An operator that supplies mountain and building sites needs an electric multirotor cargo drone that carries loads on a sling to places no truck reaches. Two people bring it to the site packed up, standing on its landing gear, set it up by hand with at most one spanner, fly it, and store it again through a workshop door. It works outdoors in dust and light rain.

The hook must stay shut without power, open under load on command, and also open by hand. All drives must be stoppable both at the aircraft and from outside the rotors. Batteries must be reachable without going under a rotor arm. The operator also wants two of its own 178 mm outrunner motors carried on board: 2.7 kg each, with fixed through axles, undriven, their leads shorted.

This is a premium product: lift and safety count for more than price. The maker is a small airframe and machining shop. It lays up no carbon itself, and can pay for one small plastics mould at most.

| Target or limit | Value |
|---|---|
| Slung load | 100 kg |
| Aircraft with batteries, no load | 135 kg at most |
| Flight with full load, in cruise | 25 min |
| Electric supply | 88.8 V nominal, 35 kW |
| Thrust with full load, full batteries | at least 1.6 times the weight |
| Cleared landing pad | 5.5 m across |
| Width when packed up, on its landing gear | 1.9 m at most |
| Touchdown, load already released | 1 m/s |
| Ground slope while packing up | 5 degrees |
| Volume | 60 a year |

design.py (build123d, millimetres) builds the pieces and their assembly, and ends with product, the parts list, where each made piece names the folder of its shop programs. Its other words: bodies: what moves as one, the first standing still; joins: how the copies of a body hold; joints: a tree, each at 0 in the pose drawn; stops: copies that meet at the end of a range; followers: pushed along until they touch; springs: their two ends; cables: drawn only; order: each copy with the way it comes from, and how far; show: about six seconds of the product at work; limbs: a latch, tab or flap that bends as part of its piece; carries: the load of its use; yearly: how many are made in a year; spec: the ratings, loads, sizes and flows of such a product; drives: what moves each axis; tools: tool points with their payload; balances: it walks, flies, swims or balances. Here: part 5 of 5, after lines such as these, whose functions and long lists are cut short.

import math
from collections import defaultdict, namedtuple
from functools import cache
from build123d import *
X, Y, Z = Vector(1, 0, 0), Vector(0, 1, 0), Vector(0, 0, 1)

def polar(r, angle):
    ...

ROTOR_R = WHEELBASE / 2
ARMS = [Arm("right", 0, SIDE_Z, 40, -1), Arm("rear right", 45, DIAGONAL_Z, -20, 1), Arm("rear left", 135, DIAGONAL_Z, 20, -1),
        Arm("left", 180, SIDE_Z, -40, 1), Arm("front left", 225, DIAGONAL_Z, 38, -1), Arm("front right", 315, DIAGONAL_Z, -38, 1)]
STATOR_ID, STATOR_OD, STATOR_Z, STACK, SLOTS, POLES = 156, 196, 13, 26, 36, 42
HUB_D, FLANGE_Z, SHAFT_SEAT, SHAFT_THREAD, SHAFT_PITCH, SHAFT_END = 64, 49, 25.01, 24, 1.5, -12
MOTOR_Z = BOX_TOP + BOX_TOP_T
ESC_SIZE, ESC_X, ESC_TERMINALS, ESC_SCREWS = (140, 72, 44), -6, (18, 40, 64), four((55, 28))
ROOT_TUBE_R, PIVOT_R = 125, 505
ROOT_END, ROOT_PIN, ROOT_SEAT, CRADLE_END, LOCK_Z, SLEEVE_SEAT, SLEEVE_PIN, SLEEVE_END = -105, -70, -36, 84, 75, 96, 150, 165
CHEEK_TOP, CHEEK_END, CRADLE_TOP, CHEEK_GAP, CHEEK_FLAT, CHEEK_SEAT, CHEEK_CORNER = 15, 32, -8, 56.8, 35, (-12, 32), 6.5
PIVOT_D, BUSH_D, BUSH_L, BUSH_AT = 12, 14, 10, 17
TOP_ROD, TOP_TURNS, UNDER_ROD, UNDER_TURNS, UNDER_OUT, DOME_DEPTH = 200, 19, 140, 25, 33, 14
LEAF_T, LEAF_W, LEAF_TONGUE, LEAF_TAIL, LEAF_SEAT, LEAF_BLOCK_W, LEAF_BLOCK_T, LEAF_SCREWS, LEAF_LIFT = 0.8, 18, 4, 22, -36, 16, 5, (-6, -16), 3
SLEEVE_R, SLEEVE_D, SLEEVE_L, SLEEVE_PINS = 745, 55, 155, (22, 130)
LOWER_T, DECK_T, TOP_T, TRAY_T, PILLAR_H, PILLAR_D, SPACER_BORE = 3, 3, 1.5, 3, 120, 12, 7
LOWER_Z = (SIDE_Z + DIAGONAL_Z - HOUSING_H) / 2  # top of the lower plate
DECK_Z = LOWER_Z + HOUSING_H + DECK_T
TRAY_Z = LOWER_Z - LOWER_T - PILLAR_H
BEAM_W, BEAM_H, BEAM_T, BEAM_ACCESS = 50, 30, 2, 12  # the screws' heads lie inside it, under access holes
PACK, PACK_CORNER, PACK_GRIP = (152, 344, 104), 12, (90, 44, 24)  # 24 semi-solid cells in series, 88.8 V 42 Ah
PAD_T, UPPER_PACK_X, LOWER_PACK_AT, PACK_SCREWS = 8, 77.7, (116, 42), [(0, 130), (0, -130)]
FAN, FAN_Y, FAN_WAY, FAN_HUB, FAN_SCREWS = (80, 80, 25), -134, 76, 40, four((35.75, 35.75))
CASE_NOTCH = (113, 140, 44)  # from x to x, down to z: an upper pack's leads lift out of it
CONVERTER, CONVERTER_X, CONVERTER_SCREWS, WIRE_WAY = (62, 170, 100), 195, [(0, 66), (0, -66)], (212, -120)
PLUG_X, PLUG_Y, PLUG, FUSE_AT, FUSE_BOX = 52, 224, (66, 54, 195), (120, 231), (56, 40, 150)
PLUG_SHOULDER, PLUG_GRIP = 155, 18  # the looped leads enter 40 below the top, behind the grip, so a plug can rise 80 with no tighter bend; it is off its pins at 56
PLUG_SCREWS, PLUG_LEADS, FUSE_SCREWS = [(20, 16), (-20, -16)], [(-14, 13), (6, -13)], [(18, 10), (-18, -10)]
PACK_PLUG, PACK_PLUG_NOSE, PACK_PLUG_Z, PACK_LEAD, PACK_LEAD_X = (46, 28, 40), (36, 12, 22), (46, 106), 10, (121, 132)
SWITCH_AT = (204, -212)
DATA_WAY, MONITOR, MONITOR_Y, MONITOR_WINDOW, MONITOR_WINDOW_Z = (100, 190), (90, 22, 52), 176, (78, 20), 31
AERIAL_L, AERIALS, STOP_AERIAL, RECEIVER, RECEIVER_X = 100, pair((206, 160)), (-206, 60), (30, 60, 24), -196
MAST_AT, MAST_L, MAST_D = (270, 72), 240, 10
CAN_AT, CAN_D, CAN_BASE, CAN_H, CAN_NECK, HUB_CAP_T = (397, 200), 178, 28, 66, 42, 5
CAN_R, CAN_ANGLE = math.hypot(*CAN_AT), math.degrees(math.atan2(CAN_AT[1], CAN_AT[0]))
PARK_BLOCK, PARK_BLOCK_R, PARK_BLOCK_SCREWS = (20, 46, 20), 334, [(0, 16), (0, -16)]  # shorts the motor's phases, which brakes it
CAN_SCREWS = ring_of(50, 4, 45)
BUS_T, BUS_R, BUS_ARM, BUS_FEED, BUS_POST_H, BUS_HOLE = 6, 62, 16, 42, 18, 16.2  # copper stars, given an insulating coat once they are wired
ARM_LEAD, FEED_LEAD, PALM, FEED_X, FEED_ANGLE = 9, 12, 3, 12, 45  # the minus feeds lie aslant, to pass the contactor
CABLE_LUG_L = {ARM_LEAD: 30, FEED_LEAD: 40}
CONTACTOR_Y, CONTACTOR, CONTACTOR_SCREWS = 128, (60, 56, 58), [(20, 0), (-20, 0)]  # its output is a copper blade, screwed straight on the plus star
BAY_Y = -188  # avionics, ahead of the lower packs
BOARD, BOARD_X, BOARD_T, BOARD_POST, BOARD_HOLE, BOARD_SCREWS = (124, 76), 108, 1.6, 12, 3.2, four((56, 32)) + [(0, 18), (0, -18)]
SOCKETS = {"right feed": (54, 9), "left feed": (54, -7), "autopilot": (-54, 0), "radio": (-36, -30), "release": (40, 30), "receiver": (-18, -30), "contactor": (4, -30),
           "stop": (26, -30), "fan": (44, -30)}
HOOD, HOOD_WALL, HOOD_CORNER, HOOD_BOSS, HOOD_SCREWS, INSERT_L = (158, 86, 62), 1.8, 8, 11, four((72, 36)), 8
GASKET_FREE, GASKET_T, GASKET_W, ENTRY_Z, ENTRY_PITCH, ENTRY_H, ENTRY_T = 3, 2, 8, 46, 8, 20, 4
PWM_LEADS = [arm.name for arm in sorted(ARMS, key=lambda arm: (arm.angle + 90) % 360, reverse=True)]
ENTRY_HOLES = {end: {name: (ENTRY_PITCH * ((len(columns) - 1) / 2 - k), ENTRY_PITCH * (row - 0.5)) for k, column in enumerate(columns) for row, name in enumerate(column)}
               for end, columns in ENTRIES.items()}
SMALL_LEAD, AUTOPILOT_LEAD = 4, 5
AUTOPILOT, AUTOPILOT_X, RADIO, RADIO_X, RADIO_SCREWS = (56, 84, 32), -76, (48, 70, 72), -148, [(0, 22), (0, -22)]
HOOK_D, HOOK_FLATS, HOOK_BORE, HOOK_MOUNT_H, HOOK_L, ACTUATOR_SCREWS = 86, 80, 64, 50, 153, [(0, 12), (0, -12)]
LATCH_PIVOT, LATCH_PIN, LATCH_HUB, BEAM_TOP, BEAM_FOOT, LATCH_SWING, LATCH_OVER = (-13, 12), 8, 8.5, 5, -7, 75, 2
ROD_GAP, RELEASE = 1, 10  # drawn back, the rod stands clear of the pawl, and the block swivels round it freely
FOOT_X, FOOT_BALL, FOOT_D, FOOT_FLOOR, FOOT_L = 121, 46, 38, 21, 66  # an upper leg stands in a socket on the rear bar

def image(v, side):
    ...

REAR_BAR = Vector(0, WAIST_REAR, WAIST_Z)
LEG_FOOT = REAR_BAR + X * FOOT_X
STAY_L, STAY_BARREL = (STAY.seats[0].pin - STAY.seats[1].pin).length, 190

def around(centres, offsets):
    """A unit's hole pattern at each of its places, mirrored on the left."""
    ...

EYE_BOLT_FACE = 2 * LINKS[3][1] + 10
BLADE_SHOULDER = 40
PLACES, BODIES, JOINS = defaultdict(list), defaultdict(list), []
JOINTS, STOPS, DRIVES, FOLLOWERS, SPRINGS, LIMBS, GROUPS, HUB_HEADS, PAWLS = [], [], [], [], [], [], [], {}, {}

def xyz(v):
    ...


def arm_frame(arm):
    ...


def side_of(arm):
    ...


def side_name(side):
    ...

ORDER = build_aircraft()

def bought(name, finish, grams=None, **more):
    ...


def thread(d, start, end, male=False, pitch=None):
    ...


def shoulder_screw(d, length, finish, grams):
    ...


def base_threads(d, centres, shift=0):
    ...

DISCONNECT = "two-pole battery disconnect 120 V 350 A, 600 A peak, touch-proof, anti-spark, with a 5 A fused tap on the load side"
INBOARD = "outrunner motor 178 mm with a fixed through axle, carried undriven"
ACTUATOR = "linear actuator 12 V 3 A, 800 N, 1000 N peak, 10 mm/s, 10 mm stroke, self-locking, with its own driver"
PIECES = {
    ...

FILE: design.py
    "Shaft nut": bought("slotted self-locking shaft nut M24x1.5", "steel", 28, threads=[thread(SHAFT_THREAD, (0, 0, 0), (0, 0, 7), pitch=SHAFT_PITCH)]),
    "Anticlockwise blade": bought("carbon propeller blade 60 x 20 inch with PTFE root washers, anticlockwise", "#3a3a3d plastic", 310),
    "Clockwise blade": bought("carbon propeller blade 60 x 20 inch with PTFE root washers, clockwise", "#3a3a3d plastic", 310),
    "Coned anticlockwise blade": bought("carbon propeller blade 60 x 20 inch, coned, with PTFE root washers, anticlockwise", "#3a3a3d plastic", 310),
    "Coned clockwise blade": bought("carbon propeller blade 60 x 20 inch, coned, with PTFE root washers, clockwise", "#3a3a3d plastic", 310),
    "Speed controller": bought("potted speed controller 24S 100 V, 120 A, 220 A peak, opto-isolated PWM input", "#1d1d1f paint", 640, threads=base_threads(4, ESC_SCREWS)),
    "Arm tube": bought("carbon tube 50 x 46 with a glass ply at its seats, cut and drilled", "#3a3a3d plastic", 450),
    "Side arm tube": bought("high-modulus carbon tube 50 x 44, 210 GPa, with a glass ply at its seats, cut and drilled", "#3a3a3d plastic", 735),
    "Root tube": bought("carbon tube 50 x 46 with a glass ply at its seats, short, drilled", "#3a3a3d plastic", 160),
    "Sleeved root tube": bought("carbon tube 50 x 46 with a glass ply at its seats, short, drilled for a sleeve", "#3a3a3d plastic", 160),
    "Side root tube": bought("high-modulus carbon tube 50 x 44, 210 GPa, with a glass ply at its seats, short, drilled", "#3a3a3d plastic", 260),
    "Root dowel": bought("ISO2338 8x10", "stainless steel"),
    "Pivot bush": bought("bronze bush 12 x 14 x 10", "bronze", 3.5),
    "Pivot screw": shoulder_screw(PIVOT_D, 2 * CHEEK_FLAT, "blackened steel", 86),
    "Blade screw": shoulder_screw(10, BLADE_SHOULDER, "steel", 39),
    "Top lock rod": bought("left-hand threaded rod M12 x 200", "stainless steel", 143, threads=[thread(12, (0, 0, 0), (0, 0, -TOP_ROD), True)]),
    "Under lock rod": bought("ROD M12x140", "stainless steel"),
    "Dome nut M12": bought("DIN1587 M12", "stainless steel"),
    "Left-hand dome nut M12": bought("left-hand dome nut M12, as DIN 1587", "stainless steel", 28, threads=[thread(12, (0, 0, 0), (0, 0, 14.4))]),
    "Lock pin": bought("ball-lock pin 8 x 20 with lanyard", "stainless steel", 24),
    "Safety pin": bought("ball-lock pin 10 x 70, hardened, 100 kN in double shear, with lanyard", "stainless steel", 62),
    "Stay": bought("rod stay 6 mm with eyes and tensioner", "stainless steel", 240, threads=[thread(6, (0, 0, STAY_L - STAY_BARREL - 20), (0, 0, STAY_L - STAY_BARREL + 25), True)]),
    "Stay lock nut": bought("rod stay 6 mm with eyes and tensioner", "stainless steel", 2, threads=[thread(6, (0, 0, 0), (0, 0, 3.2))]),
    "Stay tensioner": bought("rod stay 6 mm with eyes and tensioner", "stainless steel", 150, threads=[thread(6, (0, 0, STAY_BARREL), (0, 0, STAY_BARREL - 40))]),
    "Battery pack": bought("lithium battery pack 24S 88.8 V 42 Ah with leads, thermistors and a balancing protection board that reports by CAN", "black plastic", 12400, threads=base_threads(6, PACK_SCREWS)),
    "Pack plug": bought("two-pole plug 120 V 300 A with three CAN contacts, keyed, touch-proof", "black plastic", 60),
    "Converter": bought("DC converter 100 V to 12 V, limited to 20 A", "#1d1d1f paint", 560, threads=base_threads(4, CONVERTER_SCREWS)),
    "Pack fan": bought("fan 80 x 80 x 25, 12 V 9 W, 39 l/s, 210 Pa, IP68, with finger guards and M4 inserts", "black plastic", 130, threads=base_threads(4, FAN_SCREWS)),
    "Contactor": bought("latching DC contactor 120 V 600 A, 1200 A peak, 12 V 0.75 A close and open inputs that fire its coils from a capacitor, with pre-charge and a copper output blade", "black plastic", 520, threads=base_threads(4, CONTACTOR_SCREWS)),
    "Power monitor": bought("isolated power monitor, Hall sensor 1200 A and fused 120 V taps, CAN, 5 V", "black plastic", 120, threads=base_threads(4, CONTACTOR_SCREWS)),
    "Right main plug": bought(DISCONNECT, "black plastic", 380, threads=base_threads(4, around([(1, 0)], PLUG_SCREWS), 1)),
    "Left main plug": bought(DISCONNECT, "black plastic", 380, threads=base_threads(4, around([(-1, 0)], PLUG_SCREWS), -1)),
    "Right fuse box": bought("fuse box with two 300 A fuses, two sockets and a CAN outlet, 125 V, right", "black plastic", 260, threads=base_threads(4, around([(1, 0)], FUSE_SCREWS), 1)),
    "Left fuse box": bought("fuse box with two 300 A fuses, two sockets and a CAN outlet, 125 V, left", "black plastic", 260, threads=base_threads(4, around([(-1, 0)], FUSE_SCREWS), -1)),
    "Plug guide pin": bought(DISCONNECT, "brass", 18),
    "Autopilot": bought("flight controller 5 V with two supply inputs, CAN, three inertial sensors and barometer", "black plastic", 140),
    "Radio": bought("radio data link 2.4 GHz, 12 V, with two aerial sockets", "aluminium", 190, threads=base_threads(4, RADIO_SCREWS)),
    "Stop receiver": bought("emergency-stop radio receiver 868 MHz, 12 V, sealed, with a 5 A changeover relay", "black plastic", 55, threads=base_threads(4, RADIO_SCREWS)),
    "Aerial": bought("dual-band whip aerial 868 MHz and 2.4 GHz, 100 mm, bulkhead mount, with coaxial lead", "black plastic", 16, threads=[thread(6, (0, 0, 0), (0, 0, 9), True, 0.75)]),
    "Aerial nut": bought("ISO4035 M6x0.75", "stainless steel"),
    "Stop switch": bought("sealed two-pole changeover locking toggle switch 28 V 5 A", "black plastic", 14, threads=[thread(6, (0, 0, 0), (0, 0, -9), True, 0.75)]),
    "Switch nut": bought("ISO4035 M6x0.75", "stainless steel"),
    "Mast": bought("carbon tube 10 x 7", "black plastic", 15),
    "Antenna": bought("satellite receiver and compass puck 75 mm, 5 V", "black plastic", 70),
    "Inboard stator": bought(INBOARD, "#1d1d1f paint", 1750, threads=[*base_threads(6, CAN_SCREWS), thread(8, (0, 0, CAN_BASE + CAN_H + CAN_NECK), (0, 0, CAN_BASE + CAN_H + CAN_NECK - 20))]),
    "Inboard bell": bought(INBOARD, "#1d1d1f paint", 950),
    "Parking block": bought("three-pole terminal block with shorting bar", "black plastic", 30, threads=base_threads(4, PARK_BLOCK_SCREWS)),
    "Release actuator": bought(ACTUATOR, "black plastic", 210, threads=[thread(4, (x, y, 0), (x, y, -12)) for x, y in ACTUATOR_SCREWS]),
    "Release rod": bought(ACTUATOR, "stainless steel", 20, threads=[thread(5, (0, 0, 0), (0, 0, -9), True)]),
    "Latch pin": bought("ISO2338 8x60", "stainless steel"),
    "Hook pin": bought("ISO2338 6x36", "stainless steel"),
    "Long link": bought("welded chain leg 8 mm with ring and eye bolt M10", "stainless steel", 110),
    "Short link": bought("welded chain leg 8 mm with ring and eye bolt M10", "stainless steel", 75),
    "Sling ring": bought("welded chain leg 8 mm with ring and eye bolt M10", "stainless steel", 185),
    "Sling eye": bought("welded chain leg 8 mm with ring and eye bolt M10", "stainless steel", 100, threads=[thread(10, (0, 0, -EYE_BOLT_FACE), (0, 0, -EYE_BOLT_FACE - 17), True)]),
    "Skid cap": bought("rubber ferrule for 30 mm tube", "#4a4a4c rubber", 55, material="rubber"),
    "Skid sleeve": bought("rubber sleeve 29 x 40 x 40", "#4a4a4c rubber", 26, material="rubber"),
    "Board standoff": bought("STANDOFF M3x12", "stainless steel"),
    "Washer M8": bought("ISO7089 M8", "stainless steel"),
    "Clinch nut M4": bought("CLINCH M4", "stainless steel"),
    "Hood insert": bought("INSERT M4x8", "brass"),
    "Arm cable lug": bought("tinned copper crimp lug 25 mm2, M6", "aluminium", 10, material="copper"),
    "Feed cable lug": bought("tinned copper crimp lug 50 mm2, M6", "aluminium", 18, material="copper"),
    "Lead bush": bought("rubber cable bush for a hole of 18 mm", "black rubber", material="rubber EPDM"),
    "Deck wire bush": bought("rubber cable bush for a hole of 22 mm", "black rubber", material="rubber EPDM"),
    "Lower wire bush": bought("rubber cable bush for a hole of 44 mm", "black rubber", material="rubber EPDM"),
    "Release lead bush": bought("rubber cable bush for a hole of 10 mm", "black rubber", material="rubber EPDM"),
    "Data lead bush": bought("rubber cable bush for a hole of 10 mm", "black rubber", material="rubber EPDM"),
    "Inner lead entry": bought("slit rubber cable entry 60 x 20, for 14 leads", "black rubber", material="rubber EPDM"),
    "Outer lead entry": bought("slit rubber cable entry 20 x 20, for 3 leads", "black rubber", material="rubber EPDM"),
    "Cap screw M3x8": bought("ISO4762 M3x8", "stainless steel"),
    "Cap screw M4x12": bought("ISO4762 M4x12", "stainless steel"),
    "Cap screw M5x16": bought("ISO4762 M5x16", "stainless steel"),
    "Cap screw M5x20": bought("ISO4762 M5x20", "blackened steel"),
    "Cap screw M6x14": bought("ISO4762 M6x14", "stainless steel"),
    "Cap screw M6x16": bought("ISO4762 M6x16", "stainless steel"),
    "Cap screw M6x20": bought("ISO4762 M6x20", "stainless steel"),
    "Cap screw M6x40": bought("ISO4762 M6x40", "blackened steel"),
    "Cap screw M6x50": bought("ISO4762 M6x50", "stainless steel"),
    "Cap screw M6x70": bought("ISO4762 M6x70", "blackened steel"),
    "Cap screw M6x100": bought("ISO4762 M6x100", "stainless steel"),
    "Cap screw M8x16": bought("ISO4762 M8x16", "stainless steel"),
    "Cap screw M8x20": bought("ISO4762 M8x20", "stainless steel"),
    "Cap screw M8x30": bought("ISO4762 M8x30", "blackened steel"),
    "Cap screw M8x90": bought("ISO4762 M8x90", "stainless steel"),
    "Cap screw M8x100": bought("ISO4762 M8x100", "blackened steel"),
    "Button screw M4x6": bought("ISO7380 M4x6", "stainless steel"),
    "Button screw M4x8": bought("ISO7380 M4x8", "stainless steel"),
    "Button screw M5x10": bought("ISO7380 M5x10", "stainless steel"),
    "Button screw M6x10": bought("ISO7380 M6x10", "stainless steel"),
    "Button screw M6x16": bought("ISO7380 M6x16", "stainless steel"),
    "Button screw M6x30": bought("ISO7380 M6x30", "stainless steel"),
    "Button screw M8x16": bought("ISO7380 M8x16", "blackened steel"),
    "Lock nut M6": bought("ISO7040 M6", "stainless steel"),
    "Lock nut M8": bought("ISO7040 M8", "stainless steel"),
    "Lock nut M10": bought("ISO7040 M10", "stainless steel"),
}

# ---- Wiring ----
# 88.8 V rail, 410 A in hover, 1110 A peak, isolated from the frame: four packs > their plugs > a 300 A fuse each > looped 50 mm2 leads > two main plugs > contactor > plus star.
# Minus goes through the main plugs straight to the minus star. With both main plugs drawn, nothing is live behind them.
# Each arm: two 25 mm2 leads (68 A hover, 185 A peak) from the stars to its speed controller, which feeds the stator by three phase leads, and a screened PWM lead of its own from the board.
# Both plus feeds pass through the power monitor, whose taps lie on the contactor's input and the minus star. It and the four packs share a CAN bus: pack > plug > fuse box > monitor > autopilot.
# The autopilot warns at 30 % of charge, at 55 C in a pack or when one drops out, and lands at 15 %.
# Two 12 V rails, 5 A each: a converter on each main plug's fused tap > interface board. The right one feeds the release actuator (3 A), the left one the radio (1 A) and the pack fan (0.75 A), each through a fuse of its own.
# The contactor latches, so no open lead, blown fuse or reset drops it in flight. Its two inputs (0.75 A) and the stop receiver are fed from both rails, through fuses and diodes of their own.
# Either stop pulses the open coil and cuts all six drives: the switch on the tray, or the receiver, which is worked from outside the rotors on its own band and aerial. The close coil needs both released.
# Two 5 V rails, 0.5 A: a regulator on each 12 V rail > the autopilot's two inputs > antenna and power monitor. The radio has its own data lead to the autopilot, and a coaxial lead to each of its two aerials.
# The motors have no brakes or encoders. The two inboard motors have no controller: their leads end in parking blocks.
# The small leads plug into the bought units, and the looms are sleeved and tied; those plugs, sleeves and ties are left out
CABLES = []
RED, BLACK_WIRE = "#b3201a rubber", "black rubber"


def cable(d, finish, *points, at=Location(), side=1):
    """points: (place, direction) on the frame, or (place, direction, body)."""
    CABLES.append({"d": d, "finish": finish, "through": [
        [body[0] if body else "frame", xyz((at * Pos(image(Vector(p), side))).position), xyz((at * Pos(image(Vector(way).normalized(), side))).position - at.position)]
        for p, way, *body in points]})


PLUS_Z, MINUS_Z = (LOWER_Z + k * (BUS_POST_H + BUS_T) + 6 for k in (1, 2))  # the lugs' barrels
STAR_TIP, SOCKET_Z, ESC_FACE = BUS_R + CABLE_LUG_L[ARM_LEAD], TRAY_Z - TRAY_T + BOARD_POST + BOARD_T, ROTOR_R + ESC_X + 6 - ESC_SIZE[0] / 2
ARM_SOCKETS = {name: (BOARD_X - 40 + 12 * k, BAY_Y + 30) for k, name in enumerate(PWM_LEADS)}


def socket(name, shift=0):
    return BOARD_X + SOCKETS[name][0], BAY_Y + SOCKETS[name][1] + shift, SOCKET_Z


def from_board(name, start):
    """Up from a socket, and out through the lead's own hole in an end of the hood."""
    end = 1 if name in ENTRY_HOLES[1] else -1
    y, z = (p + q for p, q in zip(ENTRY_HOLES[end][name], (BAY_Y, TRAY_Z + ENTRY_Z)))
    wall = BOARD_X + end * HOOD[0] / 2
    level = [start[0] + end * 30] * (abs(wall - start[0]) > 45)
    return [(start, Z), *[((x, y, z), X * end) for x in (*level, wall - end * ENTRY_T, wall + end * 2)]]


def back(points):
    return [(p, -Vector(way)) for p, way in points[::-1]]


def through_arm(arm, narrow, wide, over, z):
    """Close together over the pivot and through the tip, spread round the lock's tube."""
    body = f"{arm.name} arm"
    return [((PIVOT_R - 90, narrow, z), X), ((PIVOT_R - 12, narrow, over), X), ((PIVOT_R + LOCK_Z, wide, z), X, body), ((SLEEVE_R, narrow, z), X, body), ((ESC_FACE, narrow, z), X, body)]

for arm in ARMS:
    at, side = arm_frame(arm), side_of(arm)
    for s, z, finish in ((-1, PLUS_Z, RED), (1, MINUS_Z, BLACK_WIRE)):
        cable(ARM_LEAD, finish, ((STAR_TIP, 0, z - arm.z), X), ((ROOT_TUBE_R + 20, 0, 9 * s), X), *through_arm(arm, 6.8 * s, 13.5 * s, 11.5, 0), at=at)
    for y in (-13, 0, 13):
        cable(7, BLACK_WIRE, *[(p, way, f"{arm.name} arm") for p, way in (
            ((ESC_X + ESC_SIZE[0] / 2, y, -30), X), ((88, y, -6), Z), ((88, y, MOTOR_Z + STATOR_Z - 5), Z))], at=at * Pos(ROTOR_R, 0, 0))
    angle = math.degrees(math.asin(math.sin(math.radians(arm.angle))))
    r, x, home = 85 - angle / 7.5, side * (12 - angle / 7.5), at.inverse()
    out = from_board(arm.name, (*ARM_SOCKETS[arm.name], SOCKET_Z))
    run = [*out, ((min(x, 8), out[-1][0][1], TRAY_Z + 72), Z), ((x, -150, LOWER_Z - 16), (0, 0.7, 1)), ((x, -122, LOWER_Z + 6), Y),
           *[(image(Vector(*polar(r, a), LOWER_Z + 6), side), image(Vector(*polar(1, a + 90)), side)) for a in range(-68, round(angle) - 22, 45)]]
    cable(SMALL_LEAD, BLACK_WIRE, *[((home * Pos(p)).position, (home * Pos(way)).position - home.position) for p, way in run],
          ((ROOT_TUBE_R + 5, -11 * side, -8), X), ((PIVOT_R - 200, -15 * side, 6), X), *through_arm(arm, 0, -11 * side, 15, 9), at=at)

FUSE_TOP, PLUG_TOP, LOOP_X, LOOP_R = DECK_Z + FUSE_BOX[2], DECK_Z + PLUG[2], 70, 37
PACK_BEND, PACK_PLUG_Y = 32, FUSE_AT[1] + FUSE_BOX[1] / 2 + 17
for side in (1, -1):
    for k, finish in enumerate((RED, BLACK_WIRE)):
        x, low = PACK_LEAD_X[k], TRAY_Z + 50
        cable(PACK_LEAD, finish, ((x + 44, LOWER_PACK_AT[1] + PACK[1] / 2, low), Y), ((x + 44, PACK_PLUG_Y - 40, low), Y), ((x + 44, PACK_PLUG_Y, low + 40), Z),
              ((x + 44, PACK_PLUG_Y, LOWER_Z), Z), ((x - 6, PACK_PLUG_Y, DECK_Z + PACK_PLUG_Z[0] - PACK_PLUG[2] / 2), Z), side=side)
        z, y = DECK_Z + CASE_NOTCH[2] + 14, PACK[1] / 2 + PACK_BEND
        cable(PACK_LEAD, BLACK_WIRE, ((x, PACK[1] / 2, z), Y), ((x, y, z + PACK_BEND), Z), ((x, y, FUSE_TOP - 12), Z), ((x, y + PACK_BEND, FUSE_TOP - 12 + PACK_BEND), Y),
              ((x, PACK_PLUG_Y, FUSE_TOP - 12), -Z), ((x, PACK_PLUG_Y, DECK_Z + PACK_PLUG_Z[1] + PACK_PLUG[2] / 2), -Z), side=side)
        y = FUSE_AT[1] + 16 * (0.5 - k)
        cable(FEED_LEAD, BLACK_WIRE, ((LOOP_X + LOOP_R, y, FUSE_TOP), Z), *[((LOOP_X + polar(LOOP_R, a)[0], y, PLUG_TOP + polar(LOOP_R, a)[1]), (polar(1, a + 90)[0], 0, polar(1, a + 90)[1]))
                                                                           for a in (0, 60, 120, 180)],
              ((LOOP_X - LOOP_R, y, DECK_Z + PLUG_SHOULDER), -Z), side=side)
        z = DECK_Z + 14 + 10 * k
        cable(4, finish, ((PLUG_X + PLUG[0] / 2, PLUG_Y - 20, z), X), ((170, PLUG_Y - 20, z), X), ((208, 160, z), -Y), ((CONVERTER_X + 10, CONVERTER[1] / 2, z), -Y), side=side)
        x, y = WIRE_WAY[0] + 8 * (0.5 - k), WIRE_WAY[1]
        run = [((x, -CONVERTER[1] / 2, DECK_Z + 80 - 14 * k), -Y), ((x, y, DECK_Z + 35), -Z), ((x, y, LOWER_Z - 5), -Z)]
        out = from_board(f"{side_name(side)} {('plus', 'minus')[k]}", socket(f"{side_name(side)} feed", 4 * k - 2))
        _, entry_y, entry_z = out[-1][0]
        tail = [((x, entry_y + 24, entry_z + 8), (0, -1, -0.5))] if side > 0 else [((-165, -146 - 6 * k, TRAY_Z + 88), X), ((-60, -172 - 6 * k, TRAY_Z + 84), (1, -0.3, -0.2))]
        cable(SMALL_LEAD, finish, *[(image(Vector(p), side), way) for p, way in run], *tail, *back(out))
    x, low = PACK_LEAD_X[0] - 10, TRAY_Z + 50
    cable(SMALL_LEAD, BLACK_WIRE, ((x + 44, LOWER_PACK_AT[1] + PACK[1] / 2, low), Y), ((x + 44, PACK_PLUG_Y - 40, low), Y), ((x + 44, PACK_PLUG_Y, low + 40), Z),
          ((x + 44, PACK_PLUG_Y, LOWER_Z), Z), ((x - 6, PACK_PLUG_Y, DECK_Z + PACK_PLUG_Z[0] - PACK_PLUG[2] / 2), Z), side=side)
    x, z, y, off = sum(PACK_LEAD_X) / 2, DECK_Z + CASE_NOTCH[2] + 14, PACK[1] / 2 + PACK_BEND, 7
    cable(SMALL_LEAD, BLACK_WIRE, ((x, PACK[1] / 2, z + off), Y), ((x, y - off, z + PACK_BEND), Z), ((x, y - off, FUSE_TOP - 12), Z), ((x, y + PACK_BEND, FUSE_TOP - 12 + PACK_BEND + off), Y),
          ((x, PACK_PLUG_Y + off, FUSE_TOP - 12), -Z), ((x, PACK_PLUG_Y + off, DECK_Z + PACK_PLUG_Z[1] + PACK_PLUG[2] / 2), -Z), side=side)
    cable(SMALL_LEAD, BLACK_WIRE, ((DATA_WAY[0], FUSE_AT[1] - FUSE_BOX[1] / 2, DECK_Z + 55), -Y), ((*DATA_WAY, DECK_Z + 34), -Z), ((*DATA_WAY, DECK_Z - 20), -Z),
          ((MONITOR[0] / 2, MONITOR_Y, LOWER_Z + 12), -X), side=side)
    x, y = PLUG_X + PLUG_LEADS[0][0], PLUG_Y + PLUG_LEADS[0][1]
    cable(FEED_LEAD, RED, ((x, y, DECK_Z), -Z), ((x, y, DECK_Z - 8), -Z), ((x - 6, y - 42, DECK_Z - 50), (-0.35, -1, 0)), ((20, CONTACTOR_Y + CONTACTOR[1] / 2, DECK_Z - 50), -Y), side=side)
    x, y, aslant = PLUG_X + PLUG_LEADS[1][0], PLUG_Y + PLUG_LEADS[1][1], Vector(*polar(CABLE_LUG_L[FEED_LEAD], FEED_ANGLE))
    cable(FEED_LEAD, BLACK_WIRE, ((x, y, DECK_Z), -Z), ((x - 2, y - 38, MINUS_Z - 8), (-0.1, -1, 0)), ((51.5, 117, MINUS_Z + 1.5), -Y),
          ((FEED_X + aslant.X, BUS_R + aslant.Y, MINUS_Z + 1.5), -aslant), side=side)

for angle in (CAN_ANGLE, 180 - CAN_ANGLE):
    for y in (-9, 0, 9):
        cable(6, BLACK_WIRE, ((PARK_BLOCK_R + PARK_BLOCK[0] / 2, y, LOWER_Z + 3), X), ((CAN_R - 80, y, LOWER_Z + 3), X), at=Rot(0, 0, angle))

AUTOPILOT_TOP = TRAY_Z + PAD_T + AUTOPILOT[2]
RADIO_FACE, RECEIVER_TOP, AERIAL_TOP = RADIO_X + RADIO[0] / 2, TRAY_Z + RECEIVER[2], TRAY_Z - TRAY_T + 9
cable(AUTOPILOT_LEAD, BLACK_WIRE, *from_board("autopilot", socket("autopilot")), ((-40, BAY_Y, TRAY_Z + 66), -X), ((AUTOPILOT_X + 10, BAY_Y, AUTOPILOT_TOP), -Z))
cable(SMALL_LEAD, RED, *from_board("radio", socket("radio")), ((-40, BAY_Y - 22, TRAY_Z + 54), -X), ((RADIO_FACE, BAY_Y - 22, TRAY_Z + 54), -X))
cable(3, BLACK_WIRE, ((RADIO_FACE, BAY_Y + 8, TRAY_Z + 62), X), ((AUTOPILOT_X - 14, BAY_Y + 8, AUTOPILOT_TOP), -Z))
cable(SMALL_LEAD, BLACK_WIRE, *from_board("release", socket("release")), ((0, BAY_Y + 52, TRAY_Z + 46), Y), ((0, -30, TRAY_Z + 62), Y),
      ((0, 0, TRAY_Z + BEAM_H + 4), -Z), ((0, 0, TRAY_Z - TRAY_T), -Z))
cable(SMALL_LEAD, RED, *from_board("contactor", socket("contactor")), ((8, BAY_Y - 14, TRAY_Z + 72), Z), ((36, -148, LOWER_Z + 12), Y), ((36, -50, LOWER_Z + 12), Y), ((36, 50, LOWER_Z + 12), Y),
      ((22, CONTACTOR_Y - CONTACTOR[1] / 2, LOWER_Z + 12), Y))
cable(SMALL_LEAD, BLACK_WIRE, *from_board("stop", socket("stop")), ((SWITCH_AT[0], SWITCH_AT[1] + 8, TRAY_Z + 36), (0.2, -1, -0.7)), ((*SWITCH_AT, TRAY_Z + 20), -Z))
cable(SMALL_LEAD, BLACK_WIRE, *from_board("receiver", socket("receiver")), ((-110, BAY_Y - 28, TRAY_Z + 80), -X), ((RADIO_X - 16, BAY_Y - 24, TRAY_Z + 80), -X),
      ((RECEIVER_X, BAY_Y - 20, TRAY_Z + 48), -Z), ((RECEIVER_X, BAY_Y - 20, RECEIVER_TOP), -Z))
cable(SMALL_LEAD, RED, *from_board("fan", socket("fan")), ((0, BAY_Y - 20, TRAY_Z + 78), Z), ((0, BAY_Y - 14, LOWER_Z + 38), Z), ((0, FAN_Y - FAN[1] / 2, DECK_Z - DECK_T - FAN[2] / 2), Y))
cable(SMALL_LEAD, BLACK_WIRE, ((-36, MONITOR_Y - MONITOR[1] / 2, LOWER_Z + 12), -Y), ((-36, -120, LOWER_Z + 12), -Y), ((-42, -160, LOWER_Z - 25), -Z), ((AUTOPILOT_X + 16, BAY_Y + 18, AUTOPILOT_TOP), -Z))
cable(3, RED, ((0, MONITOR_Y - MONITOR[1] / 2, LOWER_Z + 12), -Y), ((0, CONTACTOR_Y + CONTACTOR[1] / 2, LOWER_Z + 12), -Y))
cable(3, BLACK_WIRE, ((0, MONITOR_Y, LOWER_Z + MONITOR[2]), Z), ((0, MONITOR_Y - 16, LOWER_Z + 68), -Y), ((0, BUS_R + 22, LOWER_Z + 68), -Y), ((0, BUS_R + 2, MINUS_Z - 6), -Z))
cable(3, BLACK_WIRE, ((*AERIALS[0], AERIAL_TOP), Z), ((200, 120, TRAY_Z + 34), -Y), ((199, -112, TRAY_Z + 70), -Y), ((174, -138, TRAY_Z + 70), -X), ((RADIO_X + 24, -138, TRAY_Z + 54), -X),
      ((RADIO_X + 8, BAY_Y + RADIO[1] / 2, TRAY_Z + 54), -Y))
cable(3, BLACK_WIRE, ((*AERIALS[1], AERIAL_TOP), Z), ((-206, 126, TRAY_Z + 40), -Y), ((-206, -136, TRAY_Z + 40), -Y), ((RADIO_X - RADIO[0] / 2, BAY_Y + 20, TRAY_Z + 40), X))
cable(3, BLACK_WIRE, ((*STOP_AERIAL, AERIAL_TOP), Z), ((-206, 44, TRAY_Z + 22), -Y), ((RECEIVER_X - 6, BAY_Y + RECEIVER[1] / 2, TRAY_Z + 14), -Y))
cable(3, BLACK_WIRE, ((AUTOPILOT_X, BAY_Y + 25, AUTOPILOT_TOP), Z), ((-30, -168, TRAY_Z + 98), X), ((170, -150, TRAY_Z + 98), X), ((WIRE_WAY[0], WIRE_WAY[1] - 6, LOWER_Z + 5), Z),
      ((WIRE_WAY[0], WIRE_WAY[1] - 6, DECK_Z + 2), Z), ((232, -108, DECK_Z + 20), (1, 1, 0)), ((258, -50, DECK_Z + 12), Y), ((262, 34, DECK_Z + 20), Y),
      ((MAST_AT[0] - 2, MAST_AT[1] - 12, DECK_Z + 55), Z), ((MAST_AT[0], MAST_AT[1] - 7, DECK_Z + 100), Z), ((MAST_AT[0], MAST_AT[1] - 7, DECK_Z + 200), Z),
      ((MAST_AT[0], MAST_AT[1] - 21, DECK_Z + MAST_L + 32), Z))

# A retaining cord hangs between the feet of the upper legs, behind the anchor
CORD_END = LEG_FOOT - Z * FOOT_BALL / 2
cable(8, "#b8b8bc plastic", (image(CORD_END, -1), (1, 0, -0.7)), (REAR_BAR - Z * 62, X), (CORD_END, (1, 0, 0.7)))


def spun(turns):
    """Every rotor after so many turns, its blades along its arm."""
    return {f"{arm.name} rotor": 360 * turns + arm.hand * (arm.angle - arm.blades) % 180 for arm in ARMS}


FOLDS = [j for j in JOINTS if j["name"].endswith("fold")]
SHOW = [{"move": {**spun(4), "swivel": 180}, "seconds": 2, "steady": True},
        {"move": {**spun(5), "release": RELEASE}, "seconds": 1.2, "steady": True},
        {"move": {**spun(7), "latch": LATCH_SWING}, "seconds": 1, "steady": True},
        {"move": {limb["name"]: LEAF_LIFT for limb in LIMBS}, "seconds": 0.3},
        {"move": {name: value for fold in FOLDS for name, value in fold["after"].items()}, "seconds": 1},
        {"move": {fold["name"]: 90 for fold in FOLDS}, "seconds": 2}]
PAYLOAD, FULL_THRUST = 100, 770

product = {
    "name": "Heavy-lift sling-load multirotor",
    "yearly": 60,
    "pieces": PIECES,
    "bodies": {"frame": BODIES["frame"], **BODIES},
    "joins": JOINS,
    "joints": sorted(JOINTS, key=lambda j: (j["on"] != "frame") + j["on"].endswith("rotor")),
    "stops": STOPS,
    "followers": FOLLOWERS,
    "springs": SPRINGS,
    "limbs": LIMBS,
    "drives": DRIVES,
    "tools": [{"on": "Anchor fluke-1", "at": [0, 0, PLACES["Anchor fluke"][0].position.Z + 16], "payload_kg": PAYLOAD}],
    "balances": True,
    "cables": CABLES,
    "order": ORDER,
    "show": SHOW,
    "carries": [{"on": ["Anchor fluke-1"], "newtons": 9.81 * PAYLOAD}],
    "spec": {"grams": 135000, "volts": 88.8, "watts": 35000, "run_hours": 0.42,
             "loads": [{"on": f"Lower yoke-{k + 1}", "newtons": FULL_THRUST, "way": [0, 0, 1]} for k in range(len(ARMS))]},
}
